We want to add a big brushless motor to the catalogue, for small firms that build heavy-lift multirotors. They buy six or eight at a time and have nothing between toy motors and certified aircraft units. Think 100 motors a year. It has to make 180 N m continuously, 50 kW, on a 30 °C day, and 240 N m for ten seconds from hot. Top speed is 3,800 rpm, at about 17 rpm per volt. The propeller pulls up to 2,500 N away from the airframe and can put a 200 N m bending moment on the hub.

The propeller takes six M8 bolts on a 75 mm circle and centres on a 25 mm pilot. The arm ends in a flat pad 125 mm across, with six M8 bolts on a 106 mm circle and open space round it for air and cables. Keep the body within 270 mm across, the propeller face within 210 mm of the pad, and the mass under 23 kg. The battery is 300 to 400 V. The customer's 400 A controller takes three phase leads with M8 lugs, and wants rotor position at standstill and winding temperature. There is no coolant on board. It flies in dust and light rain, and people will tug the leads, so allow 200 N on any one.

Bearings should last 1,500 hours at full speed and load, and we must be able to change them in our workshop without touching the winding. Build cost should stay under €2,500, tooling included. We're a normal motor maker: our own machining, winding and assembly, plus the usual outside suppliers for sheet metal, castings, forgings, mouldings, printed parts, heat treatment, coating and electronics.

---

## What the propeller asks for

- 180 N m at 2,650 rpm is 50 kW; 240 N m at 3,800 rpm is 96 kW.
- The 2,500 N thrust pulls the rotor off the airframe, so the bearings must hold it forwards.
- The 200 N m hub moment turns relative to the shaft, so it is a fatigue load.
- At 17 rpm/V, 3,800 rpm needs 224 V without load, below the 300 V of an empty battery.

## Where the torque is made

| Option | Sized at the limits | Verdict |
|---|---|---|
| Small motor with 3:1 gears | 60 N m at 11,400 rpm; 2% gear loss at 50 kW is 1 kW | More heat, oil, wear and cost |
| Rotor inside the winding, 270 mm case | Gap radius about 100 mm; core 70 × (109/100)² = 83 mm long | Longer and heavier; spin pulls the magnets off the rotor |
| Drum turning round the winding, 240 mm | Gap radius 109 mm; core 70 mm long | Chosen |

The chosen core needs a gap shear of 180/(2π × 0.1092² × 0.07) = 34 kPa. Rotation also presses the magnets into the drum.

The core has 36 slots for 40 poles. The pattern repeats four times round the motor, so sideways magnetic pulls cancel. The drum is 5 mm thick, less its waist and turned lines. Each 14.5 mm magnet, taken at 1.0 T when warm, sends half its flux each way: 1.0 × 14.5/2/4.4 = 1.65 T, which mild steel still takes.

## Winding for 17 rpm/V

Each tooth carries seven turns of a 25-strand bundle. Three coils in series make a group, and four groups in parallel make a phase. With warm magnets I take 0.64 N m per ampere, so 180 N m needs 280 A, or 70 A per bundle. About 47 m of bundle at 4.9 mm² loses 70² × 0.25 Ω = 1.2 kW hot in the coils alone.

Frequency at top speed is 20 × 3,800/60 = 1,267 Hz. Sheet of 0.25 mm would halve the eddy part of the core loss. But 0.35 mm is the thinnest stock, and a special coil of steel doesn't suit the cost aim.

## Getting the heat out without coolant

Air enters between drum and pad and through six windows in the skirt. It passes 114 holes of 8 mm in the carrier under the core, which have 114 × π × 8 × 77 = 0.22 m² of wall. It also passes between the coil sides and through the air gap. Twelve blades under the cap throw it out between the lugs. The fan costs no extra piece, but it works only while the motor turns.

I estimate the winding at 145 °C, the magnets at 130 °C and the aluminium round the bearings at 80 to 100 °C. All of that needs a heat run.

## Thrust and hub moment

The bearings stand 121 mm apart, one in the carrier and one in the base, so the hub moment loads each with 200/0.121 = 1.65 kN. Half that span would double the load and cut the rear bearing's life to an eighth, about 320 h.

| Front bearing | Life at 3,800 rpm, 2.5 kN thrust and 1.65 kN side load |
|---|---|
| 6207, one row | About 1,200 h: too short |
| 3207, two rows | (40/4.14)³ × 10⁶/(60 × 3,800) = 3,950 h: chosen |

The rear 6006 floats under a wave spring and reaches (13.8/1.65)³ × 10⁶/(60 × 3,800) = 2,570 h.

Thrust runs from cap to shaft, locknut, rear inner ring, spacer, front bearing, retainer and carrier. Drive torque goes from drum to cap to propeller, and bypasses the shaft. The shaft's weakest section near the front bearing is a 34.4 mm relief: 32 × 200,000/(π × 34.4³) = 50 MPa. A notch factor of about 2 at its 1.5 mm radius makes that 100 MPa, under half the bending fatigue strength of 42CrMo4. The worst of the six M6 hub screws sees 4 × 200/(6 × 0.052) + 2,500/6 = 3.0 kN, well within the preload of about 9 kN for class 8.8.

A bearing seat cut straight into aluminium would open as it warms and let the outer ring creep. Both rings therefore sit in steel sleeves shrunk into the aluminium. The front sleeve's 0.09 mm of shrink lasts for 0.09/(78 × 12.1 × 10⁻⁶) = 95 K, so to 115 °C.

If sleeves and housings were made separately, then with both pieces at their tolerance limits the rear sleeve would stay tight only to 90 °C and the front one to 95 °C, inside the expected range. Each sleeve's outside is therefore turned to the measured bore of its own housing, for a few minutes' more work. Only the sleeve's own 0.0095 mm can then be missing: (0.09 − 0.0095)/(78 × 12.1 × 10⁻⁶) = 85 K holds the front one to 105 °C, and (0.07 − 0.0095)/(60 × 12.1 × 10⁻⁶) = 83 K the rear one to 103 °C.

The core's reaction passes through a 5 mm key: 240/0.078 = 3.1 kN on 58 × 1.9 mm, or 28 MPa.

## Materials and processes at 100 a year

| Pieces | Material | Process and what it asks |
|---|---|---|
| Drum | Mild steel S235 | Turned from tube, windows milled; plain bore with a collar as magnet stop |
| Cap, carrier, base | Aluminium 6061-T6 | Turned and milled; no casting tools to pay off |
| Shaft | 42CrMo4 | Turned, seats hardened and ground; reliefs and centres |
| Sleeves, retainer | Steel C45 | Turned; each sleeve's bore and outside in one chucking, the outside to its own housing's measured bore |
| Spacer | Mild steel S235 | Turned in one chucking |
| Laminations | M270-35A | Stamped in a progressive die |
| Core ring | Aluminium 5052-H32 | Laser cut |
| End insulators, wedges | Class H glass-epoxy laminate | Routed or sawn; a laser would leave conducting char |
| Lead board, saddle, clamp | Phenolic laminate | Routed or milled, for the same reason |
| Slot liners, phase separators | PPSU film | Die cut and folded hot |
| Coils | Copper | Wound by hand |
| Sensor board | FR4 | Etched and lacquered |

Cost speaks for stamped laminations. One sheet has about 3.4 m of cut edge, and 200 sheets make 680 m per motor. At an assumed €0.50 a metre, laser cutting would cost €340, more than an eighth of the aim. A die serves 20,000 sheets a year, and pays if its yearly share and the stamping stay under the €34,000 that laser cutting would cost; that needs a quote.

The end insulators and wedges lie beside a 145 °C winding. Common phenolic laminate is rated for about 120 °C, so these pieces are class H glass-epoxy, rated for 180 °C. It costs more and wears cutters faster.

Bearings, key, locknut, screws and terminals are catalogue types; the arc magnets are bought too.

## Leads that get tugged

Of twelve sleeved feeders, nine lie in lanes on the lead board and three run straight in. They meet in three splices. A two-piece clamp shuts each splice in a pocket, so a tug stops at a 3 mm rib: 200/(π × 19.2 × 3) = 1.1 MPa in shear, where phenolic laminate bears tens of MPa. The leads are 35 mm², at 280/35 = 8 A/mm² in the propeller's wash.

Three Hall sensors in slot openings 30° apart give 240 electrical degrees between signals. They and a winding thermistor plug into the sensor board, which feeds one six-core cable.

## Building it, and opening it again

1. Bond the core, line the slots, wind, and push in the wedges.
2. Slide the core on to the carrier and screw down its ring. Lace the feeders to the lead board and dip the stator in resin. Fit the sensor board and clamp the leads.
3. Fit the front bearing and retainer, then the base.
4. Glue the magnets with a comb fixture, join drum, cap and shaft, and balance the rotor.
5. Lower the rotor in a guided fixture, because the magnets pull hard. From the rear, add spacer, shim, spring, bearing, tab washer and locknut.

For a bearing change, the locknut comes off and the fixture draws the rotor out forwards. The rear bearing then leaves through the pad side, and the front one once its retainer is off. Base and winding stay in place.

## Check against the brief

- **Body and length:** met; 240 of 270 mm across, and 185 of 210 mm from pad to propeller face.
- **Mass:** met on estimate. The design figure is 18 kg and adding up the pieces gives about 20 kg, under the limit of 23 kg; to be weighed.
- **Propeller, pad and lugs:** met; six M8 on 75 mm with a 25 mm pilot, six M8 on 106 mm in a 122 mm base, and three M8 lugs.
- **17 rpm/V, 180 and 240 N m:** to be tested. Peak needs an estimated 385 A of the controller's 400 A.
- **3,800 rpm on 300 to 400 V:** to be tested. 224 V without load leaves room, but the voltage that the winding's inductance takes at 1,267 Hz must still be worked out; speed under load, balance and the insulation at 400 V need proof.
- **50 kW at 30 °C, and ten seconds at peak:** to be tested. I estimate 15 seconds from hot, with little margin.
- **Thrust and hub moment:** met by calculation in the shaft, hub screws and bearings; cap, retainer, carrier and base are to be load-tested.
- **Bearing life:** met by calculation; the rear bearing is the shorter at 2,570 h, against 1,500 h. Grease life is to be tested.
- **Lead tug:** met in the clamp's ribs for a straight pull; sideways pulls and the crimps are to be tested.
- **Position and temperature signals:** met; position comes in steps of 60 electrical degrees.
- **Dust and light rain:** to be tested. Bearings are sealed and the winding is resin-dipped, but the motor is open.
- **Bearing change:** met.
- **€2,500:** not costed. Bar and tube stock and catalogue parts serve it; purchases, working hours and each motor's share of the tooling must be added up before release.

Weak spots: at its limit the rear sleeve has only 3 K in hand over the warmest aluminium I expect, so the heat run must measure the base there; above 103 °C the sleeve's 0.07 mm of shrink must grow. The phenolic in the lead board, saddle and clamp is the insulation I trust least, because the feeders bring it heat from the winding. If the heat run goes against this phenolic or the PPSU, class H glass-epoxy and aramid-polyimide paper fit at the same thicknesses.

design.py (build123d, millimetres) builds the pieces and their assembly, and ends with product, the parts list, where each made piece names the folder of its shop programs. Its other words: bodies: what moves as one, the first standing still; joins: how the copies of a body hold; joints: a tree, each at 0 in the pose drawn; flexible: thin and springy; cables: drawn only; order: each copy with the way it comes from, and how far; show: about six seconds of the product at work; stands: false if it is held, hung or bolted down; mounted: what a wall, door or bench holds; part_of: the larger machine; in_place: wound, tied or threaded where it sits; carries: the load of its use; yearly: how many are made in a year; spec: the ratings, loads, sizes and flows of such a product; drives: what moves each axis; tools: tool points with their payload; tolerances: datums, sizes and fits that matter, by piece. Part 1 of 2:

FILE: design.py
"""Heavy drone outrunner, 36 slots and 40 poles: 17 rpm/V, 180 N m, 3,800 rpm.

Every piece is built about the motor's axis, z, with the propeller toward +z.
Sizes that end in _Z are stations along that axis, counted from the drum's rear edge."""
import math

from build123d import *


ROTOR_ANGLE, STATOR_ANGLE = 80, 71
LEAD_IN, EDGE = 0.5, 0.3
GLUE_GAP = 0.05
DOWEL_FIT, DOWEL_PLAY = 0.02, 0.2  # a pilot centres and the dowel only clocks: its seat is reamed under, and its mate's hole drilled over
PITCH = {3: 0.5, 4: 0.7, 6: 1, 8: 1.25, 30: 1.5}
CLEAR = {3: 3.4, 4: 4.5, 6: 6.6, 8: 9}
CAP_HEAD = {3: (5.5, 2.5), 4: (7, 3), 6: (10, 5), 8: (13, 6)}  # ISO 4762: head, key
SUNK_HEAD = {3: (6.72, 2), 4: (8.96, 2.5)}  # ISO 10642: head, key
HEAD_SINK = 0.1

# Drum
DRUM_D, DRUM_L = 240, 154.5
DRUM_BORE = 230  # H7
REAR_BAND, FRONT_BAND, WAIST_DEPTH, DRUM_EDGE = 14.5, 12, 0.5, 0.2
LINES, LINE_PITCH, LINE_R, LINE_DEPTH = 50, 2.5, 4, 0.12
WINDOWS, WINDOW_L, WINDOW_W, WINDOW_R, WINDOW_Z = 6, 78, 22, 4, 23
RIM_HOLE_EDGE, RIM_SCREW, SKIRT_SINK = 4, 3, 5.5
STOP_H, STOP_W = 1, 5  # the collar that the magnets stop on
RELIEF_W, RELIEF_DEPTH = 2, 0.3  # undercut in front of it

# Magnets and core
POLES, MAGNET_ROWS, MAGNET_W, MAGNET_T, AIR_GAP = 40, 2, 14.5, 5, 0.8
CORE_Z, CORE_L, CORE_BORE = 70, 70, 156
SHEET_T = 0.35  # 0.25 would run cooler at 1,270 Hz, but 0.35 is the thinnest stock
SLOTS, TOOTH_W, SLOT_FLOOR, SLOT_DEPTH, SLOT_MOUTH, SLOT_R = 36, 7.8, 83.2, 24.3, 3.5, 0.5
KEY_W, KEY_L, KEY_SINK, KEY_PLAY = 5, 63, 3, 0.3  # DIN 6885 A
KEY_SEAT_W = KEY_W - 0.03  # P9
INSULATOR_T, INSULATOR_BORE, ROUTED_R, ROUTED_ROOF = 1.5, CORE_BORE + 0.3, 0.8, 0.5
LINER_T, LINER_R, LINER_SLIT, WEDGE_T = 0.2, 0.5, 1, 1
LINER_OVERHANG = 3  # beyond each end insulator: 4.7 of creepage from the winding to the steel
SEPARATOR_FOOT = 2.3
# The conductor is a bundle of 25 strands of 0.5, each 0.55 over its enamel. Slots and turns are laid out for the whole bundle:
# it fills 56% of the lined slot (strands counted as squares), and leaves an air passage between the two coil sides.
TURNS, BUNDLE_D, TAIL_L, ARCH_R, ARCH_RISE = 7, 3.2, 8, 3, 0.2
WIRE_D = 2.5  # the bundle's 4.9 mm2 of copper alone, which gives the coil its true mass
HALL_ANGLES, HALL_NOTCH, HALL_SIZE = (-125, -155, -185), 4.2, (1.5, 4, 3)
THERMISTOR_ANGLE, THERMISTOR_SIZE = -200, (8, 3, 4.9)
PUTTY_SIZE, PUTTY_PLACES = (2, 40, 4), ((200, 36), (310, 140.3))  # (angle, station) of the two balancing planes

SHEETS = round(CORE_L / SHEET_T)
POLE_PAIRS, MAGNET_L = POLES // 2, CORE_L / MAGNET_ROWS
CORE_D = DRUM_BORE - 2 * (MAGNET_T + AIR_GAP)
SLOT_PITCH = 360 / SLOTS
SLOT_ROOF = SLOT_FLOOR + SLOT_DEPTH
WEDGE_R = SLOT_ROOF - WEDGE_T - GLUE_GAP
LINER_FLOOR, LINER_TOP = SLOT_FLOOR + GLUE_GAP, WEDGE_R - GLUE_GAP
PACK_Z, PACK_L = CORE_Z - INSULATOR_T, CORE_L + 2 * INSULATOR_T
LINER_Z, LINER_L = PACK_Z - LINER_OVERHANG, PACK_L + 2 * LINER_OVERHANG
ARCH_START = INSULATOR_T + LINER_OVERHANG + ARCH_RISE
WINDING_Z = CORE_Z - ARCH_START - ARCH_R - BUNDLE_D / 2
WINDING_L = CORE_L + 2 * (CORE_Z - WINDING_Z)
SEPARATOR_FLOOR = LINER_FLOOR + LINER_T + GLUE_GAP
COIL_HALF = TOOTH_W / 2 + LINER_T + 2 * GLUE_GAP + WIRE_D / 2
COIL_OUTER = LINER_TOP - LINER_T - BUNDLE_D / 2
COIL_INNER = COIL_OUTER - (TURNS - 1) * BUNDLE_D
HALL_R, THERMISTOR_R = SLOT_ROOF + HALL_SIZE[0] / 2, (COIL_INNER + COIL_OUTER) / 2
FIRST_LINE_Z = (REAR_BAND + DRUM_L - FRONT_BAND - (LINES - 1) * LINE_PITCH) / 2

# Cap
LUGS, LUG_W, LUG_H, LUG_BLEND, RIM_T = 12, 13.5, 13.5, 6, 3
ROOF_D, ROOF_T, VENT_W = 219, 2, 34
SPIGOT_D, SPIGOT_L, SPIGOT_BORE = DRUM_BORE - 0.04, 10, 218  # bonded
BLADE_T, FAN_INNER, FAN_OUTER, FAN_R = 5, 57, 112.5, 4.5  # centrifugal fan
LIP_BORE, LIP_D = 100, 105  # throws water off the bearings
BOSS_D, BOSS_H, BOSS_BLEND = 96, 6, 2
PROP_BOLTS, PROP_BOLT, PROP_PCD, PROP_PILOT = 6, 8, 75, 25  # propeller face
HUB_SCREWS, HUB_SCREW, HUB_PCD, HUB_CBORE, HUB_CBORE_DEPTH = 6, 6, 52, 11, 6.5
HUB_DOWEL, HUB_DOWEL_L, HUB_DOWEL_ANGLE = 5, 16, 30
CAP_Z = DRUM_L - SPIGOT_L
RIM_TOP = SPIGOT_L + RIM_T
ROOF_TOP = RIM_TOP + LUG_H
CAP_L = ROOF_TOP + BOSS_H

# Bearings (bore, outside, width, inner ring's shoulder) and what is stacked with them
FRONT_BEARING, FRONT_BEARING_Z = (35, 72, 27, 45.4), 116  # 3207, two rows: 4,000 h at top speed, top thrust and a hub moment of 200 N m
REAR_BEARING, REAR_BEARING_Z = (30, 55, 13, 38.2), 2  # 6006
BEARING_EDGE = 1
# Both outer rings sit in steel sleeves. These are shrunk into the aluminium at 120 C, which closes their bores by 0.04 and 0.03; they stay tight to 115 C at nominal size, and to 103 C at their limits.
FRONT_SLEEVE_D, FRONT_SHRINK, REAR_SLEEVE_D, REAR_SHRINK = 78, 0.09, 60, 0.07
FRONT_HOUSING_D, REAR_HOUSING_D = FRONT_BEARING[1] + 0.04, REAR_BEARING[1] + 0.06  # as fitted K7, and G7, in which the rear ring slides
ABUTMENT_D, ABUTMENT_T, SLEEVE_FLANGE_T = 65, 2.5, 3
SPRING_BORE, SPRING_D, SPRING_T, SPRING_FITTED, SPRING_PRESS, WAVES = 47, 54, 0.6, 2.5, 0.3, 4
# DIN 988, picked at assembly: the front shim so that the retainer nips the outer ring, the rear one for the spring's fitted height
FRONT_SHIM, REAR_SHIM, SHIM_T, NIP = (56, 71.8), (45, 54.8), 0.5, 0.03
NUT_THREAD, NUT_D, NUT_T, NUT_FACE, NUT_SLOT_W, NUT_SLOT_DEPTH = 30, 45, 7, 38, 5, 2  # KM6
WASHER_D, WASHER_T, WASHER_TABS, TAB_W, TAB_REACH, TAB_DISH = 49, 1.25, 13, 4.5, 2.5, 25  # MB6
SPACER_D, SPACER_REAR_EDGE, SPACER_FRONT_EDGE = 42, 1.9, 0.2  # each end has its bearing's abutment
SPACER_RUNOUT = 0.02  # of its outside on its bore, so that it keeps the rotor's balance
FRONT_BEARING_TOP = FRONT_BEARING_Z + FRONT_BEARING[2]
SPACER_Z = REAR_BEARING_Z + REAR_BEARING[2]
SPACER_L = FRONT_BEARING_Z - SPACER_Z
SHIM_Z = SPACER_Z + SPRING_FITTED
WASHER_Z = REAR_BEARING_Z - WASHER_T

# Shaft
SHAFT_Z, SHOULDER_D, FLANGE_D, FLANGE_T, PILOT_PROUD = -7, 42, 65, 8, 15
SHAFT_D = FRONT_BEARING[0] - 0.04  # ground with the seats: it centres the spacer, which goes on after the rotor is balanced
REAR_SEAT_D, FRONT_SEAT_D = REAR_BEARING[0] + 0.01, FRONT_BEARING[0] + 0.01
REAR_SEAT_BAND, FRONT_SEAT_BAND = [-0.008, 0.001], [-0.008, 0.003]  # k5
PILOT_D = PROP_PILOT - 0.02
THREAD_L, THREAD_RELIEF_D, THREAD_RELIEF_W, SEAT_RELIEF_W, SEAT_RELIEF_DEPTH = 9.5, 27.7, 2.65, 3, 0.3  # the thread runs 0.5 past the tab washer
TAB_SLOT_W, TAB_SLOT_L, TAB_SLOT_DEPTH = 5, 12.5, 2.7
THREAD_CHAMFER, SHOULDER_BLEND = 1.2, 1
CENTRE_D = 5  # 60 degree centres for grinding
CENTRE_DEPTH = CENTRE_D / 2 / math.tan(math.radians(30))
REAR_SEAT_END, SHAFT_RAMP = SPACER_Z - SHAFT_Z + 2, 4
FRONT_SEAT_START = FRONT_BEARING_Z - SHAFT_Z + 1
SHOULDER_AT = FRONT_BEARING_TOP - SHAFT_Z
FLANGE_TOP = CAP_Z + RIM_TOP - SHAFT_Z
SHAFT_L = CAP_Z + CAP_L + PILOT_PROUD - SHAFT_Z

# Base and carrier: one six-lobed star runs through both
LOBES, STAR_D, BASE_D, LOBE_W, SCALLOP_R, SEAM_Z = 6, 124, 122, 20, 20, 13.5
SCALLOP_REACH, SCALLOP_CORNER = 77.5, 10  # the cutter's way round, clear of the star
BASE_Z, BASE_PILOT_L, NUT_ROOM_D, NUT_ROOM_L = -8, 4.4, 57, 9
BASE_SCREW, BASE_PCD, BASE_CBORE, BASE_CBORE_DEPTH, BASE_THREAD_L = 8, 78, 14, 9, 20
MOUNT_BOLT, MOUNT_PCD = 8, 106  # airframe face
BASE_DOWEL, BASE_DOWEL_L, BASE_DOWEL_HOLE_L, BASE_DOWEL_R, BASE_DOWEL_ANGLE = 4, 16, 10, 35, 30
SHELF_D, SHELF_T, SEAT_D = 160, 4, CORE_BORE - 0.15
THROAT_D, THROAT_L, COLUMN_BORE, HUB_FLOOR_T = 48, 20, 66, 8
# Rows of cooling holes under the core, as (radius, places): 114 holes with 0.22 m2 of wall. The outer row leaves a land for screws over each lobe.
AIR_HOLE, AIR_ROWS = 8, ((70, 48), (60.8, 42), (51.5, 30))
PLENUM_D, PLENUM_L = 93, 12  # a groove through the lobes lets the air reach every hole
SMALL_SCREWS, SMALL_SCREW, SMALL_THREAD_L = 6, 4, 11  # retainer and core ring
RETAINER_D, RETAINER_PCD, RETAINER_T, RETAINER_BORE, RETAINER_STEP = 97, 87, 4, 43, 1
RING_T, RING_EAR_R, RING_BLEND = 3.04, 5.5, 3
LAND_R = AIR_ROWS[0][0]
RING_BORE = 2 * LAND_R + AIR_HOLE
BASE_T, BASE_SPIGOT_D, RETAINER_PILOT_D = SEAM_Z - BASE_Z, REAR_SLEEVE_D - 0.02, FRONT_BEARING[1] - 0.1
RECESS_L = SHIM_Z + SHIM_T - SEAM_Z
SEAT_START = PACK_Z - SEAM_Z
CARRIER_L = SEAT_START + PACK_L
NECK_L = SEAT_START - SHELF_T
REAR_SLEEVE_Z, FRONT_SLEEVE_Z = BASE_Z + NUT_ROOM_L, FRONT_BEARING_Z - ABUTMENT_T
REAR_SLEEVE_L, FRONT_SLEEVE_L = SEAM_Z + BASE_PILOT_L - REAR_SLEEVE_Z, SEAM_Z + CARRIER_L + SLEEVE_FLANGE_T - FRONT_SLEEVE_Z
RETAINER_Z = FRONT_SLEEVE_Z + FRONT_SLEEVE_L - RETAINER_STEP
KEY_Z = CORE_Z + CORE_L / 2
KEYWAY_R, KEYWAY_W = SEAT_D / 2 - KEY_SINK + KEY_W + KEY_PLAY, KEY_W + GLUE_GAP

# Leads
LEAD_D, LEAD_ANGLE, LEAD_R, LEAD_PITCH = 12, -90, 75, 17  # they stand on an arc, so many degrees apart
LEAD_OFFSETS = (LEAD_PITCH, 0, -LEAD_PITCH)
SPLICE_D, SPLICE_BARREL_L, SPLICE_SOCKET, SPLICE_PLAY = 19, 18, 2, 0.2  # DIN 46341 A 70 in its heat-shrink tube
CLAMP_Z, CLAMP_T, CLAMP_OUTER, CLAMP_FLAT, CLAMP_HALF = 19, 25, 88, 87.5, 26
EAR_T, EAR_ANGLES = 10, (-47, 35)
LEAD_GRIP_D, LEAD_GRIP_L, LEAD_STRAIGHT = 11.4, 3, 6  # the clamp's rear rib squeezes the jacket
SENSOR_CABLE_D, SENSOR_GRIP_D, PROBE_CABLE_D, PROBE_HOLE = 4, 3.6, 1.5, 2
LUG_BARREL_D, LUG_BARREL_L, LUG_PALM, LUG_EYE, PLUG_SIZE = 14, 22, (24, 17, 3.5), 8.4, (22, 12, 8)
SPLICE_Z, SPLICE_L = CLAMP_Z + LEAD_GRIP_L, SPLICE_SOCKET + SPLICE_BARREL_L
POCKET_D, POCKET_L = SPLICE_D + SPLICE_PLAY, SPLICE_L + SPLICE_PLAY
CLAMP_SCREW_ANGLES = (-180 / LOBES, 180 / LOBES)

# Lead board: the sleeved feeders lie side by side on its front face and are laced to it
SLEEVED_D, LANES, FIRST_LANE, LANE_PITCH = BUNDLE_D + 1, 6, 84.7, 4.3
LEAD_BOARD_BORE, LEAD_BOARD_D, LEAD_BOARD_T, ARM_W, ARM_BLEND = 164, 218, 3, 12, 3
LACING_D, LACING_R, LACING_ANGLES = 0.8, 0.5, range(42, 180, 30)  # to both sides of the leads
BOARD_SCREW, BOARD_THREAD_L, POST_D, POST_L = 3, 12, 6, 17
LEAD_BOARD_Z = SEAM_Z + NECK_L - POST_L - LEAD_BOARD_T
PROBE_R = FIRST_LANE + (LANES - 1) * LANE_PITCH

# Sensor board: behind the lead board, in the incoming air
BOARD_ANGLE, BOARD_INNER, BOARD_OUTER, BOARD_SPAN, BOARD_T, BOARD_R = -150, 64, 81, 67, 1.6, 2
BOARD_HOLE, BOARD_HOLE_ANGLES = 3.2, (-180 / LOBES, 180 / LOBES)
SOCKET_R, SOCKET_W, SOCKET_H, SOCKET_PITCH, SOCKET_ENDS = LEAD_R, 4, 8, 2, 4.3  # Harwin Datamate L-Tek
OUTPUT_SOCKET, HALL_SOCKETS, THERMISTOR_SOCKET = 18, (6, -3.5, -13), -21.5
SENSOR_GRIP_ANGLE = BOARD_ANGLE + OUTPUT_SOCKET - LEAD_ANGLE

ON_FLOOR = (Align.CENTER, Align.CENTER, Align.MIN)
FROM_AXIS = (Align.MIN, Align.CENTER)


def polar(radius, angle):
    return radius * math.cos(math.radians(angle)), radius * math.sin(math.radians(angle))


def around(count, start=0):
    return [start + 360 * k / count for k in range(count)]


def radial(angle, radius, z):
    """A plane that looks outward, with its y along the motor's axis."""
    return Plane((*polar(radius, angle), z), x_dir=(*polar(1, angle + 90), 0), z_dir=(*polar(1, angle), 0))


def half_section(corners):
    """The section of a turned piece from its corners: (diameter, z), or (diameter, z, chamfer)."""
    points = []
    for before, corner, after in zip(corners[-1:] + corners, corners, corners[1:] + corners):
        here = Vector(corner[0] / 2, corner[1])
        if len(corner) == 2:
            points.append(here)
        else:
            points += [here + (Vector(other[0] / 2, other[1]) - here).normalized() * corner[2] for other in (before, after)]
    with BuildSketch(Plane.XZ, mode=Mode.PRIVATE) as section:
        Polygon(*points, align=None)
    return section.sketch


def tapped_hole(thread, length):
    """A blind thread with its tap drill three pitches deeper; the mouth is at z = 0."""
    core, deep = thread - PITCH[thread], length + 3 * PITCH[thread]
    point = core / 2 / math.tan(math.radians(59))
    with BuildPart(mode=Mode.PRIVATE) as hole:
        revolve(half_section([(0, 0), (thread, 0), (thread, -length), (core, -length), (core, -deep), (0, -deep - point)]), Axis.Z)
    return hole.part


def sector(count, web, outer):
    """The room between two of count spokes, each web thick, out to a radius; it lies about +x."""
    half = 180 / count
    apex = Vector(web / 2 / math.sin(math.radians(half)), 0)
    with BuildSketch(mode=Mode.PRIVATE) as room:
        Polygon(apex, apex + Vector(polar(2 * outer, -half)), apex + Vector(polar(2 * outer, half)), align=None)
        Circle(outer, mode=Mode.INTERSECT)
    return room.sketch


def arc_band(inner, outer, start, end):
    """A part of a ring, between two radii and two angles."""
    with BuildSketch(mode=Mode.PRIVATE) as band:
        Polygon((0, 0), polar(2 * outer, start), polar(2 * outer, end), align=None)
        Circle(outer, mode=Mode.INTERSECT)
        Circle(inner, mode=Mode.SUBTRACT)
    return band.sketch


def scallop():
    """The room between two lobes of the star."""
    with BuildSketch(mode=Mode.PRIVATE) as room:
        add(sector(LOBES, LOBE_W, SCALLOP_REACH))
        fillet(room.vertices().sort_by(Axis.X)[0], SCALLOP_R)
        fillet([v for v in room.vertices() if math.hypot(v.X, v.Y) > SCALLOP_REACH - 0.01 and abs(v.Y) > 1], SCALLOP_CORNER)
    return room.sketch


def air_holes():
    """The places of the cooling holes in one sixth of the carrier."""
    return [polar(radius, angle) for radius, places in AIR_ROWS
            for angle in around(places, 0 if radius == LAND_R else 180 / places)[:places // LOBES] if angle]


def fan_pocket():
    """The room between two fan blades; its outer end opens the vent."""
    with BuildSketch(mode=Mode.PRIVATE) as pocket:
        add(sector(LUGS, BLADE_T, FAN_OUTER))
        Rectangle(DRUM_D, VENT_W, mode=Mode.INTERSECT)
        Circle(FAN_INNER, mode=Mode.SUBTRACT)
        fillet([v for v in pocket.vertices() if abs(v.Y) > 1], FAN_R)
    return pocket.sketch


def lug_gap():
    """The notch between two lugs."""
    with BuildSketch(mode=Mode.PRIVATE) as gap:
        add(sector(LUGS, LUG_W, DRUM_D / 2 + 3 * LUG_BLEND))
        Circle(ROOF_D / 2, mode=Mode.SUBTRACT)
        fillet([v for v in gap.vertices() if v.X < DRUM_D / 2 and abs(v.Y) > 1], LUG_BLEND)
    return gap.sketch


def slot_half_width(radius, inset=0.0):
    """From a slot's middle to the tooth's flank, or to a line inset from the flank."""
    half = math.radians(SLOT_PITCH / 2)
    return radius * math.tan(half) - (TOOTH_W / 2 + inset) / math.cos(half)


def slot_room(floor, roof, inset=0.0):
    low, high = slot_half_width(floor, inset), slot_half_width(roof, inset)
    return [(floor, -low), (roof, -high), (roof, high), (floor, low)]


def core_slot(mouth, routed):
    """A routed slot is round in all four corners, and so much higher that the wedge clears them."""
    with BuildSketch(mode=Mode.PRIVATE) as slot:
        if routed:
            Polygon(*slot_room(SLOT_FLOOR, SLOT_ROOF + ROUTED_ROOF), align=None)
            fillet(slot.vertices(), ROUTED_R)
        else:
            Polygon(*slot_room(SLOT_FLOOR, SLOT_ROOF), align=None)
            fillet(slot.vertices().group_by(Axis.X)[0], SLOT_R)
        with Locations((CORE_D / 2, 0)):
            Rectangle(TOOTH_W, mouth)
    return slot.sketch


def core_bore(routed):
    """With the keyway, which lies under a tooth."""
    with BuildSketch(mode=Mode.PRIVATE) as bore:
        Rectangle(KEYWAY_R, KEYWAY_W + (2 * ROUTED_R if routed else 0), align=FROM_AXIS)
        if routed:
            fillet(bore.vertices(), ROUTED_R)
        Circle((INSULATOR_BORE if routed else CORE_BORE) / 2)
    return bore.sketch


def core_outline(routed):
    """Yoke, teeth and shoes; three mouths are widened for the Hall sensors."""
    with BuildSketch(mode=Mode.PRIVATE) as outline:
        Circle(CORE_D / 2)
        add(core_bore(routed), mode=Mode.SUBTRACT)
        with PolarLocations(0, SLOTS, SLOT_PITCH / 2):
            add(core_slot(SLOT_MOUTH, routed), mode=Mode.SUBTRACT)
        with Locations(*[Rot(0, 0, angle) for angle in HALL_ANGLES]):
            add(core_slot(HALL_NOTCH, routed), mode=Mode.SUBTRACT)
    return outline.sketch


# ---------------------------------------------------------------- rotor

def make_drum():
    waist, collar, relief = DRUM_D - 2 * WAIST_DEPTH, DRUM_BORE - 2 * STOP_H, DRUM_BORE + 2 * RELIEF_DEPTH
    front = DRUM_L - FRONT_BAND
    with BuildPart() as drum:
        revolve(half_section([
            (DRUM_BORE, 0, LEAD_IN), (DRUM_D, 0, LEAD_IN), (DRUM_D, REAR_BAND - WAIST_DEPTH), (waist, REAR_BAND),
            (waist, front), (DRUM_D, front + WAIST_DEPTH), (DRUM_D, DRUM_L, DRUM_EDGE), (DRUM_BORE, DRUM_L, LEAD_IN),
            (DRUM_BORE, CORE_Z + RELIEF_W), (relief, CORE_Z + RELIEF_W), (relief, CORE_Z),
            (collar, CORE_Z), (collar, CORE_Z - STOP_W + STOP_H), (DRUM_BORE, CORE_Z - STOP_W)]), Axis.Z)
        # fine lines round the waist
        with BuildSketch(Plane.XZ):
            with Locations(*[(waist / 2 - LINE_DEPTH + LINE_R, FIRST_LINE_Z + k * LINE_PITCH) for k in range(LINES)]):
                Circle(LINE_R)
        revolve(axis=Axis.Z, mode=Mode.SUBTRACT)
        with BuildSketch(*[radial(angle, DRUM_D / 2, WINDOW_Z) for angle in around(WINDOWS)]):
            RectangleRounded(WINDOW_L, WINDOW_W, WINDOW_R)
        extrude(amount=-WINDOW_W, mode=Mode.SUBTRACT)
        with Locations(*[radial(angle, DRUM_D / 2, DRUM_L - RIM_HOLE_EDGE) for angle in around(LUGS)]):
            CounterSinkHole(CLEAR[RIM_SCREW] / 2, SUNK_HEAD[RIM_SCREW][0] / 2 + HEAD_SINK, SPIGOT_L, 90)
        with Locations(*[radial(angle, DRUM_D / 2, RIM_HOLE_EDGE) for angle in around(WINDOWS, 180 / WINDOWS)]):
            CounterSinkHole(CLEAR[RIM_SCREW] / 2, SKIRT_SINK / 2, SPIGOT_L, 90)
    return drum.part


def make_cap():
    with BuildPart() as cap:
        revolve(half_section([
            (SPIGOT_BORE, 0), (SPIGOT_D, 0, LEAD_IN), (SPIGOT_D, SPIGOT_L), (DRUM_D, SPIGOT_L, DRUM_EDGE), (DRUM_D, ROOF_TOP, EDGE),
            (BOSS_D, ROOF_TOP, BOSS_BLEND), (BOSS_D, CAP_L, LEAD_IN), (PROP_PILOT, CAP_L, LEAD_IN), (PROP_PILOT, RIM_TOP, LEAD_IN),
            (LIP_BORE, RIM_TOP), (LIP_BORE, 0), (LIP_D, 0), (LIP_D, RIM_TOP), (SPIGOT_BORE, RIM_TOP)]), Axis.Z)
        with BuildSketch():
            with PolarLocations(0, LUGS, 180 / LUGS):
                add(fan_pocket())
        extrude(amount=ROOF_TOP - ROOF_T, mode=Mode.SUBTRACT)
        with BuildSketch(Plane.XY.offset(RIM_TOP)):
            with PolarLocations(0, LUGS, 180 / LUGS):
                add(lug_gap())
        extrude(amount=LUG_H, mode=Mode.SUBTRACT)
        with Locations((0, 0, CAP_L)):
            with PolarLocations(PROP_PCD / 2, PROP_BOLTS, 180 / PROP_BOLTS):
                CounterSinkHole(PROP_BOLT / 2, PROP_BOLT / 2 + EDGE, CAP_L - RIM_TOP, 90)
            with PolarLocations(HUB_PCD / 2, HUB_SCREWS):
                CounterBoreHole(CLEAR[HUB_SCREW] / 2, HUB_CBORE / 2, HUB_CBORE_DEPTH, CAP_L - RIM_TOP)
            with Locations(polar(HUB_PCD / 2, HUB_DOWEL_ANGLE)):
                Hole((HUB_DOWEL + DOWEL_PLAY) / 2, CAP_L - RIM_TOP)
        with Locations(*[radial(angle, SPIGOT_D / 2, SPIGOT_L - RIM_HOLE_EDGE) for angle in around(LUGS)]):
            Hole(RIM_SCREW / 2, SPIGOT_L)
    return cap.part


def make_shaft():
    neck, under_flange = FRONT_BEARING[0] - 2 * SEAT_RELIEF_DEPTH, FLANGE_TOP - FLANGE_T
    with BuildPart() as shaft:
        revolve(half_section([
            (0, CENTRE_DEPTH), (CENTRE_D, 0), (NUT_THREAD, 0, THREAD_CHAMFER), (NUT_THREAD, THREAD_L), (REAR_SEAT_D, THREAD_L + THREAD_RELIEF_W),
            (REAR_SEAT_D, REAR_SEAT_END), (SHAFT_D, REAR_SEAT_END + SHAFT_RAMP), (SHAFT_D, FRONT_SEAT_START - 1), (FRONT_SEAT_D, FRONT_SEAT_START),
            (FRONT_SEAT_D, SHOULDER_AT, SHOULDER_BLEND), (SHOULDER_D, SHOULDER_AT, EDGE),
            (SHOULDER_D, under_flange, SHOULDER_BLEND), (FLANGE_D, under_flange, LEAD_IN), (FLANGE_D, FLANGE_TOP, LEAD_IN), (PILOT_D, FLANGE_TOP),
            (PILOT_D, SHAFT_L, 1), (CENTRE_D, SHAFT_L), (0, SHAFT_L - CENTRE_DEPTH)]), Axis.Z)
        # round-bottomed grinding relief, where the propeller bends the shaft most
        with BuildSketch(Plane.XZ):
            with Locations((neck / 2 + FLANGE_T / 2, SHOULDER_AT - SEAT_RELIEF_W / 2)):
                SlotOverall(FLANGE_T, SEAT_RELIEF_W)
        revolve(axis=Axis.Z, mode=Mode.SUBTRACT)
        # thread relief
        with BuildSketch(Plane.XZ):
            with Locations((THREAD_RELIEF_D / 2, THREAD_L)):
                Rectangle(FLANGE_T, THREAD_RELIEF_W, align=Align.MIN)
        revolve(axis=Axis.Z, mode=Mode.SUBTRACT)
        # slot for the washer's inner tab
        with BuildSketch(radial(0, NUT_THREAD / 2 - TAB_SLOT_DEPTH, 0)):
            SlotOverall(2 * TAB_SLOT_L, TAB_SLOT_W, rotation=90)
        extrude(amount=TAB_SLOT_W, mode=Mode.SUBTRACT)
        with Locations((0, 0, FLANGE_TOP)):
            with PolarLocations(HUB_PCD / 2, HUB_SCREWS):
                Hole(HUB_SCREW / 2, FLANGE_T)
            with Locations(polar(HUB_PCD / 2, HUB_DOWEL_ANGLE)):
                Hole((HUB_DOWEL - DOWEL_FIT) / 2, FLANGE_T)
    return shaft.part


def make_spacer():
    bore = FRONT_BEARING[0]
    with BuildPart() as spacer:
        revolve(half_section([(bore, 0, EDGE), (SPACER_D, 0, SPACER_REAR_EDGE), (SPACER_D, SPACER_L, SPACER_FRONT_EDGE), (bore, SPACER_L, EDGE)]), Axis.Z)
    return spacer.part


def make_magnet():
    with BuildPart() as magnet:
        with BuildSketch():
            Circle(DRUM_BORE / 2 - GLUE_GAP)
            Circle(DRUM_BORE / 2 - MAGNET_T, mode=Mode.SUBTRACT)
            Rectangle(DRUM_D, MAGNET_W, align=FROM_AXIS, mode=Mode.INTERSECT)
        extrude(amount=MAGNET_L)
    return magnet.part


def make_balance_putty():
    thick, wide, long = PUTTY_SIZE
    with BuildPart() as putty:
        with BuildSketch():
            Circle(DRUM_BORE / 2)
            Circle(DRUM_BORE / 2 - thick, mode=Mode.SUBTRACT)
            Rectangle(DRUM_D, wide, align=FROM_AXIS, mode=Mode.INTERSECT)
        extrude(amount=long)
    return putty.part


# ---------------------------------------------------------------- stator

def make_carrier():
    plenum, hub_floor = NECK_L - PLENUM_L, NECK_L + HUB_FLOOR_T
    with BuildPart() as carrier:
        revolve(half_section([
            (REAR_SLEEVE_D, 0, LEAD_IN), (STAR_D, 0, LEAD_IN), (STAR_D, plenum), (PLENUM_D, plenum), (PLENUM_D, NECK_L),
            (SHELF_D, NECK_L, LEAD_IN), (SHELF_D, SEAT_START, EDGE), (SEAT_D, SEAT_START), (SEAT_D, CARRIER_L, 1),
            (FRONT_SLEEVE_D, CARRIER_L, LEAD_IN), (FRONT_SLEEVE_D, hub_floor), (COLUMN_BORE, hub_floor, EDGE), (COLUMN_BORE, THROAT_L),
            (THROAT_D, THROAT_L), (THROAT_D, RECESS_L), (REAR_SLEEVE_D, RECESS_L)]), Axis.Z)
        with BuildSketch():
            with PolarLocations(0, LOBES, 180 / LOBES):
                add(scallop())
        extrude(amount=NECK_L, mode=Mode.SUBTRACT)
        with Locations((0, 0, CARRIER_L)):
            with PolarLocations(0, LOBES):
                with Locations(*air_holes()):
                    Hole(AIR_HOLE / 2, CARRIER_L - NECK_L)
        with BuildSketch(radial(0, SEAT_D / 2 - KEY_SINK, KEY_Z - SEAM_Z)):
            SlotOverall(KEY_L, KEY_SEAT_W, rotation=90)
        extrude(amount=KEY_W, mode=Mode.SUBTRACT)
        with Locations(*[Pos(*polar(BASE_PCD / 2, angle), 0) * Rot(180, 0, 0) for angle in around(LOBES)]):
            add(tapped_hole(BASE_SCREW, BASE_THREAD_L), mode=Mode.SUBTRACT)
        with Locations(Pos(*polar(BASE_DOWEL_R, BASE_DOWEL_ANGLE), 0) * Rot(180, 0, 0)):
            Hole((BASE_DOWEL - DOWEL_FIT) / 2, BASE_DOWEL_HOLE_L)
        with Locations(*[(*polar(radius, angle), CARRIER_L) for radius in (RETAINER_PCD / 2, LAND_R) for angle in around(SMALL_SCREWS)],
                       *[radial(LEAD_ANGLE + angle, STAR_D / 2, CLAMP_Z + EAR_T / 2 - SEAM_Z).location for angle in CLAMP_SCREW_ANGLES]):
            add(tapped_hole(SMALL_SCREW, SMALL_THREAD_L), mode=Mode.SUBTRACT)
        with Locations(*[Pos(*polar(LAND_R, angle), NECK_L) * Rot(180, 0, 0) for angle in around(LOBES)]):
            add(tapped_hole(BOARD_SCREW, BOARD_THREAD_L), mode=Mode.SUBTRACT)
    return carrier.part


def make_base():
    with BuildPart() as base:
        revolve(half_section([
            (NUT_ROOM_D, 0, LEAD_IN), (BASE_D, 0, LEAD_IN), (BASE_D, BASE_T, LEAD_IN), (REAR_SLEEVE_D, BASE_T, LEAD_IN),
            (REAR_SLEEVE_D, NUT_ROOM_L), (NUT_ROOM_D, NUT_ROOM_L)]), Axis.Z)
        with BuildSketch():
            with PolarLocations(0, LOBES, 180 / LOBES):
                add(scallop())
        extrude(amount=BASE_T, mode=Mode.SUBTRACT)
        with Locations(Rot(180, 0, 0)):
            with PolarLocations(BASE_PCD / 2, LOBES):
                CounterBoreHole(CLEAR[BASE_SCREW] / 2, BASE_CBORE / 2, BASE_CBORE_DEPTH, BASE_T)
            with PolarLocations(MOUNT_PCD / 2, LOBES):
                CounterSinkHole(MOUNT_BOLT / 2, MOUNT_BOLT / 2 + EDGE, BASE_T, 90)
        with Locations((*polar(BASE_DOWEL_R, BASE_DOWEL_ANGLE), BASE_T)):
            Hole((BASE_DOWEL + DOWEL_PLAY) / 2, BASE_T)
    return base.part


def make_front_sleeve():
    """The outer ring is clamped between its shoulder and the retainer, steel on steel."""
    outside, flange = FRONT_SLEEVE_D + FRONT_SHRINK, FRONT_SLEEVE_L - SLEEVE_FLANGE_T
    with BuildPart() as sleeve:
        revolve(half_section([
            (ABUTMENT_D, 0), (outside, 0, LEAD_IN), (outside, flange), (RETAINER_D, flange, EDGE), (RETAINER_D, FRONT_SLEEVE_L, EDGE),
            (FRONT_HOUSING_D, FRONT_SLEEVE_L, LEAD_IN), (FRONT_HOUSING_D, ABUTMENT_T), (ABUTMENT_D, ABUTMENT_T, EDGE)]), Axis.Z)
        with PolarLocations(RETAINER_PCD / 2, SMALL_SCREWS):
            Hole(CLEAR[SMALL_SCREW] / 2)
    return sleeve.part


def make_rear_sleeve():
    """Its front end stands out of the base, and centres it in the carrier."""
    outside, seam = REAR_SLEEVE_D + REAR_SHRINK, SEAM_Z - REAR_SLEEVE_Z
    with BuildPart() as sleeve:
        revolve(half_section([
            (REAR_HOUSING_D, 0, LEAD_IN), (outside, 0, LEAD_IN), (outside, seam - 1), (BASE_SPIGOT_D, seam),
            (BASE_SPIGOT_D, REAR_SLEEVE_L, LEAD_IN), (REAR_HOUSING_D, REAR_SLEEVE_L, EDGE)]), Axis.Z)
    return sleeve.part


def make_retainer():
    top = RETAINER_STEP + RETAINER_T
    with BuildPart() as retainer:
        revolve(half_section([
            (ABUTMENT_D, -NIP), (RETAINER_PILOT_D, -NIP, EDGE), (RETAINER_PILOT_D, RETAINER_STEP), (RETAINER_D, RETAINER_STEP, EDGE), (RETAINER_D, top, EDGE),
            (RETAINER_BORE, top, LEAD_IN), (RETAINER_BORE, RETAINER_STEP), (ABUTMENT_D, RETAINER_STEP)]), Axis.Z)
        with Locations((0, 0, top)):
            with PolarLocations(RETAINER_PCD / 2, SMALL_SCREWS):
                CounterSinkHole(CLEAR[SMALL_SCREW] / 2, SUNK_HEAD[SMALL_SCREW][0] / 2 + HEAD_SINK, RETAINER_T, 90)
    return retainer.part


def make_core_ring():
    with BuildPart() as ring:
        with BuildSketch() as outline:
            Circle(SHELF_D / 2)
            Circle(RING_BORE / 2, mode=Mode.SUBTRACT)
            with PolarLocations(LAND_R, SMALL_SCREWS):
                Circle(RING_EAR_R)
            fillet([v for v in outline.vertices() if abs(math.hypot(v.X, v.Y) - RING_BORE / 2) < 0.01 and abs(v.Y) > 1], RING_BLEND)
        extrude(amount=RING_T)
        with PolarLocations(LAND_R, SMALL_SCREWS):
            Hole(CLEAR[SMALL_SCREW] / 2)
    return ring.part


def make_lamination():
    with BuildPart() as lamination:
        extrude(core_outline(routed=False), SHEET_T)
    return lamination.part


def make_end_insulator():
    with BuildPart() as insulator:
        extrude(core_outline(routed=True), INSULATOR_T)
    return insulator.part


def make_slot_liner():
    """Its two flaps close over the winding, under the wedge."""
    with BuildPart() as liner:
        with BuildSketch() as outside:
            Polygon(*slot_room(LINER_FLOOR, LINER_TOP, GLUE_GAP), align=None)
            fillet(outside.vertices(), LINER_R + LINER_T)
            with Locations((LINER_TOP, 0)):
                Rectangle(4 * LINER_T, LINER_SLIT, mode=Mode.SUBTRACT)
        extrude(amount=LINER_L)
        with BuildSketch() as inside:
            Polygon(*slot_room(LINER_FLOOR + LINER_T, LINER_TOP - LINER_T, GLUE_GAP + LINER_T), align=None)
            fillet(inside.vertices(), LINER_R)
        extrude(amount=LINER_L, mode=Mode.SUBTRACT)
    return liner.part


def make_phase_separator():
    """Stands between two phases in one slot and between their end turns; its foot laps under one of them."""
    with BuildPart() as separator:
        for inset, mode in ((0, Mode.ADD), (LINER_T, Mode.SUBTRACT)):
            with BuildSketch() as angle:
                with Locations((SEPARATOR_FLOOR + inset, inset - LINER_T / 2)):
                    Rectangle(LINER_TOP - SEPARATOR_FLOOR, SEPARATOR_FOOT, align=Align.MIN)
                fillet(angle.vertices().group_by(Axis.X)[0].sort_by(Axis.Y)[0], LINER_R + LINER_T - inset)
            extrude(amount=WINDING_L, mode=mode)
    return separator.part


def make_slot_wedge():
    with BuildPart() as wedge:
        Box(2 * slot_half_width(WEDGE_R, GLUE_GAP), LINER_L, WEDGE_T, align=ON_FLOOR)
    return wedge.part


def make_coil():
    """Seven turns up the tooth, from its root to its shoe; the end turns lie flat, and both tails point to the rear."""
    rear, front = -ARCH_START - ARCH_R, CORE_L + ARCH_START + ARCH_R
    corners = [Vector(COIL_INNER + turn * BUNDLE_D, side * COIL_HALF, z) for turn in range(TURNS) for side, z in ((1, rear), (1, front), (-1, front), (-1, rear))]
    here, end = [Vector(corner.X, corner.Y, -TAIL_L) for corner in (corners[0], corners[-1])]
    with BuildPart() as coil:
        with BuildLine() as path:
            for before, corner, after in zip(corners, corners[1:], corners[2:]):
                come, go = (corner - before).normalized(), (after - corner).normalized()
                Line(here, corner - come * ARCH_R)
                here = corner + go * ARCH_R
                TangentArc(corner - come * ARCH_R, here, tangent=come)
            Line(here, end)
        with BuildSketch(Plane.XY.offset(-TAIL_L)):
            with Locations((COIL_INNER, COIL_HALF)):
                Circle(WIRE_D / 2)
        sweep(path=path.wire())
    return coil.part


def make_lead_board():
    """A ring on six arms; the sensors' cables pass through it in the outermost lane, which is empty there."""
    with BuildPart() as board:
        with BuildSketch() as outline:
            Circle(LEAD_BOARD_D / 2)
            Circle(LEAD_BOARD_BORE / 2, mode=Mode.SUBTRACT)
            with PolarLocations(LEAD_BOARD_BORE / 2, LOBES):
                SlotCenterToCenter(LEAD_BOARD_BORE - 2 * LAND_R, ARM_W)
            fillet([v for v in outline.vertices() if abs(math.hypot(v.X, v.Y) - LEAD_BOARD_BORE / 2) < 0.01 and abs(v.Y) > 1], ARM_BLEND)
        extrude(amount=LEAD_BOARD_T)
        with PolarLocations(LAND_R, LOBES):
            Hole(CLEAR[BOARD_SCREW] / 2)
        with Locations(*[polar(PROBE_R, angle) for angle in (*HALL_ANGLES, THERMISTOR_ANGLE)]):
            Hole(PROBE_HOLE / 2)
    return board.part


def clamp_outline(outer, angles):
    """The saddle's half, or the outer one with a flat under each screw head; +x points outward through the middle lead."""
    with BuildSketch(mode=Mode.PRIVATE) as outline:
        add(arc_band(*((LEAD_R, CLAMP_OUTER) if outer else (STAR_D / 2, LEAD_R)), *angles))
        with Locations(*[Rot(0, 0, angle) * Pos(CLAMP_FLAT, 0) for angle in CLAMP_SCREW_ANGLES]):
            Rectangle(EAR_T, STAR_D, align=FROM_AXIS, mode=Mode.SUBTRACT)
    return outline.sketch


def clamp_half(outer):
    """The splices' pockets are shut at both ends, against pull and push, and open straight toward the other half; the long ear grips the sensor cable."""
    with BuildPart() as half:
        extrude(clamp_outline(outer, EAR_ANGLES), EAR_T)
        extrude(clamp_outline(outer, (-CLAMP_HALF, CLAMP_HALF)), CLAMP_T)
        with BuildSketch(Plane.XY.offset(LEAD_GRIP_L)):
            with Locations(*[Pos(*polar(LEAD_R, offset)) * Rot(0, 0, 180 * outer) for offset in LEAD_OFFSETS]):
                Circle(POCKET_D / 2)
                Rectangle(POCKET_D, POCKET_D, align=FROM_AXIS)
        extrude(amount=POCKET_L, mode=Mode.SUBTRACT)
        with Locations(*[polar(LEAD_R, offset) for offset in LEAD_OFFSETS]):
            Hole(LEAD_GRIP_D / 2)
        with Locations(polar(LEAD_R, SENSOR_GRIP_ANGLE)):
            Hole(SENSOR_GRIP_D / 2)
        with Locations(*[radial(angle, CLAMP_FLAT, EAR_T / 2) for angle in CLAMP_SCREW_ANGLES]):
            Hole(CLEAR[SMALL_SCREW] / 2, CLAMP_OUTER - PLENUM_D / 2)
    return half.part


def make_lead_saddle():
    """Sits on two lobes of the neck."""
    return clamp_half(outer=False)


def make_lead_clamp():
    """Two screws draw it down on the saddle, and both on to the lobes."""
    return clamp_half(outer=True)


def make_sensor_board():
    """An arc about the motor's axis, lying about +y."""
    with BuildPart() as board:
        with BuildSketch() as outline:
            add(arc_band(BOARD_INNER, BOARD_OUTER, 90 - BOARD_SPAN / 2, 90 + BOARD_SPAN / 2))
            fillet(outline.vertices(), BOARD_R)
        extrude(amount=BOARD_T)
        with Locations(*[polar(LAND_R, 90 - angle) for angle in BOARD_HOLE_ANGLES]):
            Hole(BOARD_HOLE / 2)
    return board.part


# ---------------------------------------------------------------- bought parts

def make_cap_screw(thread, length):
    head, key = CAP_HEAD[thread]
    with BuildPart() as screw:
        revolve(half_section([(0, -length), (thread, -length, thread / 10), (thread, 0), (head, 0), (head, thread, thread / 10), (0, thread)]), Axis.Z)
        with BuildSketch(Plane.XY.offset(thread)):
            RegularPolygon(key / 2, 6, major_radius=False)
        extrude(amount=-0.55 * thread, mode=Mode.SUBTRACT)
    return screw.part


def make_sunk_screw(thread, length):
    head, key = SUNK_HEAD[thread]
    with BuildPart() as screw:
        revolve(half_section([(0, -length), (thread, -length, thread / 10), (thread, (thread - head) / 2), (head, 0), (0, 0)]), Axis.Z)
        with BuildSketch():
            RegularPolygon(key / 2, 6, major_radius=False)
        extrude(amount=-0.44 * thread, mode=Mode.SUBTRACT)
    return screw.part


def make_dowel(diameter, length):
    with BuildPart() as dowel:
        Cylinder(diameter / 2, length, align=ON_FLOOR)
        chamfer(dowel.edges().filter_by(GeomType.CIRCLE), diameter / 10)
    return dowel.part


def make_ring(bore, outside, height):
    with BuildPart() as ring:
        Cylinder(outside / 2, height, align=ON_FLOOR)
        Hole(bore / 2)
    return ring.part


def make_inner_ring(bore, outside, width, shoulder):
    with BuildPart() as ring:
        revolve(half_section([(bore, 0, BEARING_EDGE), (shoulder, 0), (shoulder, width), (bore, width, BEARING_EDGE)]), Axis.Z)
    return ring.part


def make_outer_ring(bore, outside, width, shoulder):
    """With its balls and both seals."""
    lip, race = shoulder + 0.1, outside - (shoulder - bore)
    with BuildPart() as ring:
        revolve(half_section([(lip, LEAD_IN), (race, LEAD_IN), (race, 0), (outside, 0, BEARING_EDGE), (outside, width, BEARING_EDGE), (race, width),
                              (race, width - LEAD_IN), (lip, width - LEAD_IN)]), Axis.Z)
    return ring.part


def make_wave_spring():
    """It reaches SPRING_PRESS into the outer ring that it loads."""
    swing = (SPRING_FITTED + SPRING_PRESS - SPRING_T) / 2
    with BuildPart() as spring:
        with BuildLine(mode=Mode.PRIVATE):
            rims = [Spline([(*polar(d / 2, angle), swing * (1 + math.cos(math.radians(WAVES * angle)))) for angle in around(12 * WAVES)], periodic=True)
                    for d in (SPRING_BORE, SPRING_D)]
        add(Solid.extrude(Face.make_surface_from_curves(*[rim.edge() for rim in rims]), (0, 0, SPRING_T)))
    return spring.part


def make_locknut():
    with BuildPart() as nut:
        revolve(half_section([(NUT_THREAD, 0), (NUT_D, 0, LEAD_IN), (NUT_D, NUT_T - 2), (NUT_FACE, NUT_T), (NUT_THREAD, NUT_T)]), Axis.Z)
        with PolarLocations(NUT_D / 2, 4):
            Box(2 * NUT_SLOT_DEPTH, NUT_SLOT_W, NUT_T, align=ON_FLOOR, mode=Mode.SUBTRACT)
    return nut.part


def make_tab_washer():
    """The inner tab lies in the shaft's slot. The outer tabs are dished away from the bearing, and one is folded into a slot of the nut."""
    fold, dish = NUT_D / 2 - NUT_SLOT_DEPTH + EDGE, (WASHER_D - NUT_FACE) / 2 * math.tan(math.radians(TAB_DISH))
    bore = NUT_THREAD + 2 * GLUE_GAP
    with BuildPart() as washer:
        revolve(half_section([(bore, 0), (NUT_FACE, 0), (WASHER_D, -dish), (WASHER_D, WASHER_T - dish), (NUT_FACE, WASHER_T), (bore, WASHER_T)]), Axis.Z)
        with BuildSketch():
            Circle(NUT_FACE / 2 + EDGE)
            with PolarLocations(0, WASHER_TABS - 1, 360 / WASHER_TABS, 360 - 360 / WASHER_TABS):
                Rectangle(WASHER_D, TAB_W, align=FROM_AXIS)
        extrude(amount=NUT_T, both=True, mode=Mode.INTERSECT)
        with Locations((NUT_THREAD / 2 - TAB_REACH, 0)):
            Box(fold + WASHER_T - NUT_THREAD / 2 + TAB_REACH, TAB_W, WASHER_T, align=(Align.MIN, Align.CENTER, Align.MIN))
        with Locations((fold, 0, 0)):
            Box(WASHER_T, TAB_W, NUT_T / 2, align=(Align.MIN, Align.CENTER, Align.MAX))
    return washer.part


def make_key():
    with BuildPart() as key:
        with BuildSketch():
            SlotOverall(KEY_L, KEY_W, rotation=90)
        extrude(amount=KEY_W)
    return key.part


def make_block(size):
    with BuildPart() as block:
        Box(*size, align=ON_FLOOR)
    return block.part


def make_socket(ways):
    """A header with its keyed plug latched in place."""
    long = ways * SOCKET_PITCH + SOCKET_ENDS
    with BuildPart() as socket:
        Box(long, SOCKET_W, SOCKET_H - 2, align=ON_FLOOR)
        Box(long - SOCKET_PITCH, SOCKET_W - 1, SOCKET_H, align=ON_FLOOR)
    return socket.part


def make_splice():
    """The lead and its four feeders overlap through the whole barrel; the heat-shrink tube laps the jacket."""
    with BuildPart() as splice:
        revolve(half_section([(0, SPLICE_SOCKET), (LEAD_D, SPLICE_SOCKET), (LEAD_D, 0), (SPLICE_D, 0, LEAD_IN), (SPLICE_D, SPLICE_L, 1), (0, SPLICE_L)]), Axis.Z)
    return splice.part


def make_lug():
    """The barrel lies along x on z = 0, and the palm points to +x."""
    long, wide, thick = LUG_PALM
    with BuildPart() as lug:
        with BuildSketch(Plane.YZ):
            with Locations((0, LUG_BARREL_D / 2)):
                Circle(LUG_BARREL_D / 2)
        extrude(amount=LUG_BARREL_L)
        with BuildSketch() as palm:
            with Locations((LUG_BARREL_L - thick, 0)):
                Rectangle(long + thick, wide, align=FROM_AXIS)
            fillet(palm.vertices().group_by(Axis.X)[-1], wide / 3)
        extrude(amount=thick)
        with Locations((LUG_BARREL_L + long - wide / 2, 0)):
            Hole(LUG_EYE / 2)
    return lug.part

def make_lacing():
    """A turn of twine round the lead board and the feeders on it."""
    inner, rear = (LEAD_BOARD_BORE - LACING_D) / 2, -LACING_D / 2
    with BuildPart() as lacing:
        with BuildSketch(Plane.XZ, mode=Mode.PRIVATE) as loop:
            with Locations((inner, rear)):
                Rectangle((LEAD_BOARD_D - LEAD_BOARD_BORE) / 2 + LACING_D, LEAD_BOARD_T + SLEEVED_D + LACING_D, align=Align.MIN)
            fillet(loop.vertices().group_by(Axis.Y)[-1], (SLEEVED_D + LACING_D) / 2)
            fillet(loop.vertices().group_by(Axis.Y)[0], LACING_R)
        path = loop.sketch.face().outer_wire()
        with BuildSketch(Plane(path @ 0, z_dir=path % 0)):
            Circle(LACING_D / 2)
        sweep(path=path)
    return lacing.part


def make_sensor_plug():
    with BuildPart() as plug:
        Box(*PLUG_SIZE, align=(Align.MIN, Align.CENTER, Align.MIN))
        fillet(plug.edges().filter_by(Axis.X), 2)
    return plug.part


# ---------------------------------------------------------------- places

def motor_frame(angle):
    across, up = polar(1, angle)
    return Plane((0, 0, DRUM_D / 2), x_dir=(0, -across, up), z_dir=(1, 0, 0)).location


ROTOR, STATOR = motor_frame(ROTOR_ANGLE), motor_frame(STATOR_ANGLE)
FLIP = Rot(0, 180, 0)


def at(frame, z, angle=0, radius=0):
    return frame * Rot(0, 0, angle) * Pos(radius, 0, z)


def outward(frame, z, angle, radius):
    return frame * radial(angle, radius, z).location


def socket_place(angle):
    return BOARD * Rot(0, 0, -angle) * Pos(0, SOCKET_R, BOARD_T)


BOARD = at(STATOR, LEAD_BOARD_Z, BOARD_ANGLE - 90) * FLIP
BOARD_POSTS = [(BOARD_ANGLE + angle) % 360 for angle in BOARD_HOLE_ANGLES]
CLAMP_SCREW_Z = CLAMP_Z + EAR_T / 2
TEETH, SLOT_ANGLES = around(SLOTS), around(SLOTS, SLOT_PITCH / 2)
GROUPS = range(0, SLOTS, 3)  # the first tooth of each group of three coils
SHARED_SLOTS = [tooth + 2 for tooth in GROUPS]
LACINGS = [LEAD_ANGLE + side * angle for side in (-1, 1) for angle in LACING_ANGLES]
SPLICES = [at(STATOR, SPLICE_Z, LEAD_ANGLE + offset, LEAD_R) for offset in LEAD_OFFSETS]
HALLS = [at(STATOR, CORE_Z, angle, HALL_R) for angle in HALL_ANGLES]
THERMISTOR = at(STATOR, PACK_Z - THERMISTOR_SIZE[2], THERMISTOR_ANGLE, THERMISTOR_R)

# The stiff leads curl away toward the controller: points on the way, then each lug's place and heading
LEAD_WAYS = [[(-32, 63, 160), (-42, 116, 152), (-38, 155, 152)],
             [(-24, 68, 142), (-54, 127, 128), (-84, 170, 126)],
             [(-39, 72, 126), (-67, 105, 147), (-81, 150, 156)]]
LUG_PLACES = [Pos(-38, 205, 145) * Rot(0, 0, 90), Pos(-122, 174, 119) * Rot(0, 0, 175), Pos(-90, 200, 149) * Rot(0, 0, 100)]
SENSOR_WAY = [(-20, 72, 88), (-58, 130, 94), (-92, 168, 100)]
PLUG_PLACE = Pos(-125, 166, 96) * Rot(0, 0, 180)


# ---------------------------------------------------------------- wiring

def spot(place, *point):
    return (place * Pos(*point)).position


def stator_point(radius, angle, z):
    return spot(STATOR, *polar(radius, angle), z)


def cable(diameter, finish, corners):
    """A cable along a line of corners, each rounded as widely as its neighbours let it."""
    corners = [Vector(corner) for corner in corners]
    legs = [b - a for a, b in zip(corners, corners[1:])]
    turn = [0, *(math.tan(math.radians(a.get_angle(b)) / 2) for a, b in zip(legs, legs[1:])), 0]
    radii = [leg.length / max(a + b, 1e-6) for leg, a, b in zip(legs, turn, turn[1:])]
    way = [(corners[0], legs[0].normalized())]
    for k in range(1, len(legs)):
        reach = turn[k] * min(radii[k - 1], radii[k])
        a, b = legs[k - 1].normalized(), legs[k].normalized()
        way += [(corners[k] - a * reach, a), (corners[k] + b * reach, b)]
    way.append((corners[-1], legs[-1].normalized()))
    way = [step for step, after in zip(way, way[1:]) if (after[0] - step[0]).length > 0.3] + way[-1:]
    return {"d": diameter, "finish": finish, "through": [["stator", [round(v, 2) for v in point], [round(v, 3) for v in heading]] for point, heading in way]}


def tail(tooth, outer):
    """Radius and angle of a coil's inner or outer tail."""
    x, y = (COIL_OUTER, -COIL_HALF) if outer else (COIL_INNER, COIL_HALF)
    return math.hypot(x, y), tooth * SLOT_PITCH + math.degrees(math.atan2(y, x))


def along_lane(radius, start, end, z):
    steps = max(round(abs(end - start) / LANE_STEP), 1)
    return [stator_point(radius, start + (end - start) * k / steps, z) for k in range(steps + 1)]


# Behind the end turns lie three layers: the links and the star ring, on the winding; the feeders' ways to and from their lanes; and the lanes
CROSSING_GAP = 0.3
TAIL_Z, LINK_Z, STAR_Z = CORE_Z - TAIL_L, WINDING_Z - BUNDLE_D / 2, WINDING_Z - SLEEVED_D / 2 - GLUE_GAP
LANE_Z = LEAD_BOARD_Z + LEAD_BOARD_T + SLEEVED_D / 2
CROSSING_Z, PROBE_LOOP_Z = LANE_Z + SLEEVED_D + CROSSING_GAP, LEAD_BOARD_Z - BOARD_T - SOCKET_H - 3 * PROBE_CABLE_D
STAR_R, STAR_RAMP, FEED_TURN, FEED_RAMP, LANE_STEP = 100.5, 4, 3, 7, 5
# For each splice its four feeders, in the order in which they come to it side by side, as (tooth, lane); the nearest one needs no lane
FEEDERS = (((21, 0), (12, 1), (3, 1), (30, None)), ((18, 2), (9, 3), (0, 3), (27, None)), ((24, None), (15, 4), (6, 5), (33, 4)))
SLEEVING = "#e8e2cf rubber"  # silicone-coated glass braid, 0.5 thick, 4 kV, 200 C


def link(tooth, outer):
    """The conductor runs on from one coil of a group to the next, over its own phase only."""
    (radius, start), (_, end) = tail(tooth, outer), tail(tooth + 1, outer)
    return cable(BUNDLE_D, "copper", [stator_point(radius, start, TAIL_Z), *along_lane(radius, start, end, LINK_Z), stator_point(radius, end, TAIL_Z)])


def star_jumper(tooth):
    """From the end of one group to the end of the next; it lies on the end turns, and the resin bonds it to them."""
    (radius, start), (_, end) = tail(tooth + 2, True), tail(tooth + 5, True)
    return cable(SLEEVED_D, SLEEVING, [*(stator_point(radius, start, z) for z in (TAIL_Z, STAR_Z)), *along_lane(STAR_R, start + STAR_RAMP, end - STAR_RAMP, STAR_Z),
                                       *(stator_point(radius, end, z) for z in (STAR_Z, TAIL_Z))])


def feeder(splice, place, tooth, lane):
    """From the first coil of a group round its lane, and over the inner lanes into its splice, which the four enter two by two."""
    radius, start = tail(tooth, False)
    side, outermost = (-1 if place < 2 else 1), place in (0, 3)
    abreast, level = COIL_HALF + (place - 3) * LANE_PITCH, CROSSING_Z - SPLICE_Z
    mouth = ((-1 if outermost else 1) * LANE_PITCH / 2, side * LANE_PITCH / 2)
    way = [stator_point(radius, start, z) for z in (TAIL_Z, CROSSING_Z)]
    if lane is not None:
        lane_r = FIRST_LANE + lane * LANE_PITCH
        end = LEAD_ANGLE + LEAD_OFFSETS[splice] + math.degrees(math.asin(abreast / lane_r))
        start = end + (start - end + 180) % 360 - 180
        way += [stator_point(lane_r, start - side * turn, CROSSING_Z) for turn in (0, FEED_TURN) if lane]
        way += along_lane(lane_r, start - side * FEED_RAMP, end + side * FEED_RAMP, LANE_Z)
        way += [stator_point(lane_r, end + side * turn, CROSSING_Z) for turn in (FEED_TURN, 0)]
    way += [spot(SPLICES[splice], mouth[0], abreast, level), *(spot(SPLICES[splice], *mouth, z) for z in (SPLICE_L + LANE_PITCH, SPLICE_L))]
    return cable(SLEEVED_D, SLEEVING, way)


def probe_cable(start, angle, socket):
    """A sensor's PTFE cores in one sleeve: bonded along the winding's rim, set in a hole of the lead board, and latched on the sensor board."""
    plug = socket_place(socket)
    return cable(PROBE_CABLE_D, "white plastic", [
        *start, stator_point(HALL_R, angle, STAR_Z), *(stator_point(PROBE_R, angle, z) for z in (CROSSING_Z, LANE_Z, LEAD_BOARD_Z, LEAD_BOARD_Z - SOCKET_H / 2)),
        spot(plug, 0, 0, LEAD_BOARD_Z - BOARD_T - PROBE_LOOP_Z), spot(plug, 0, 0, SOCKET_H)])
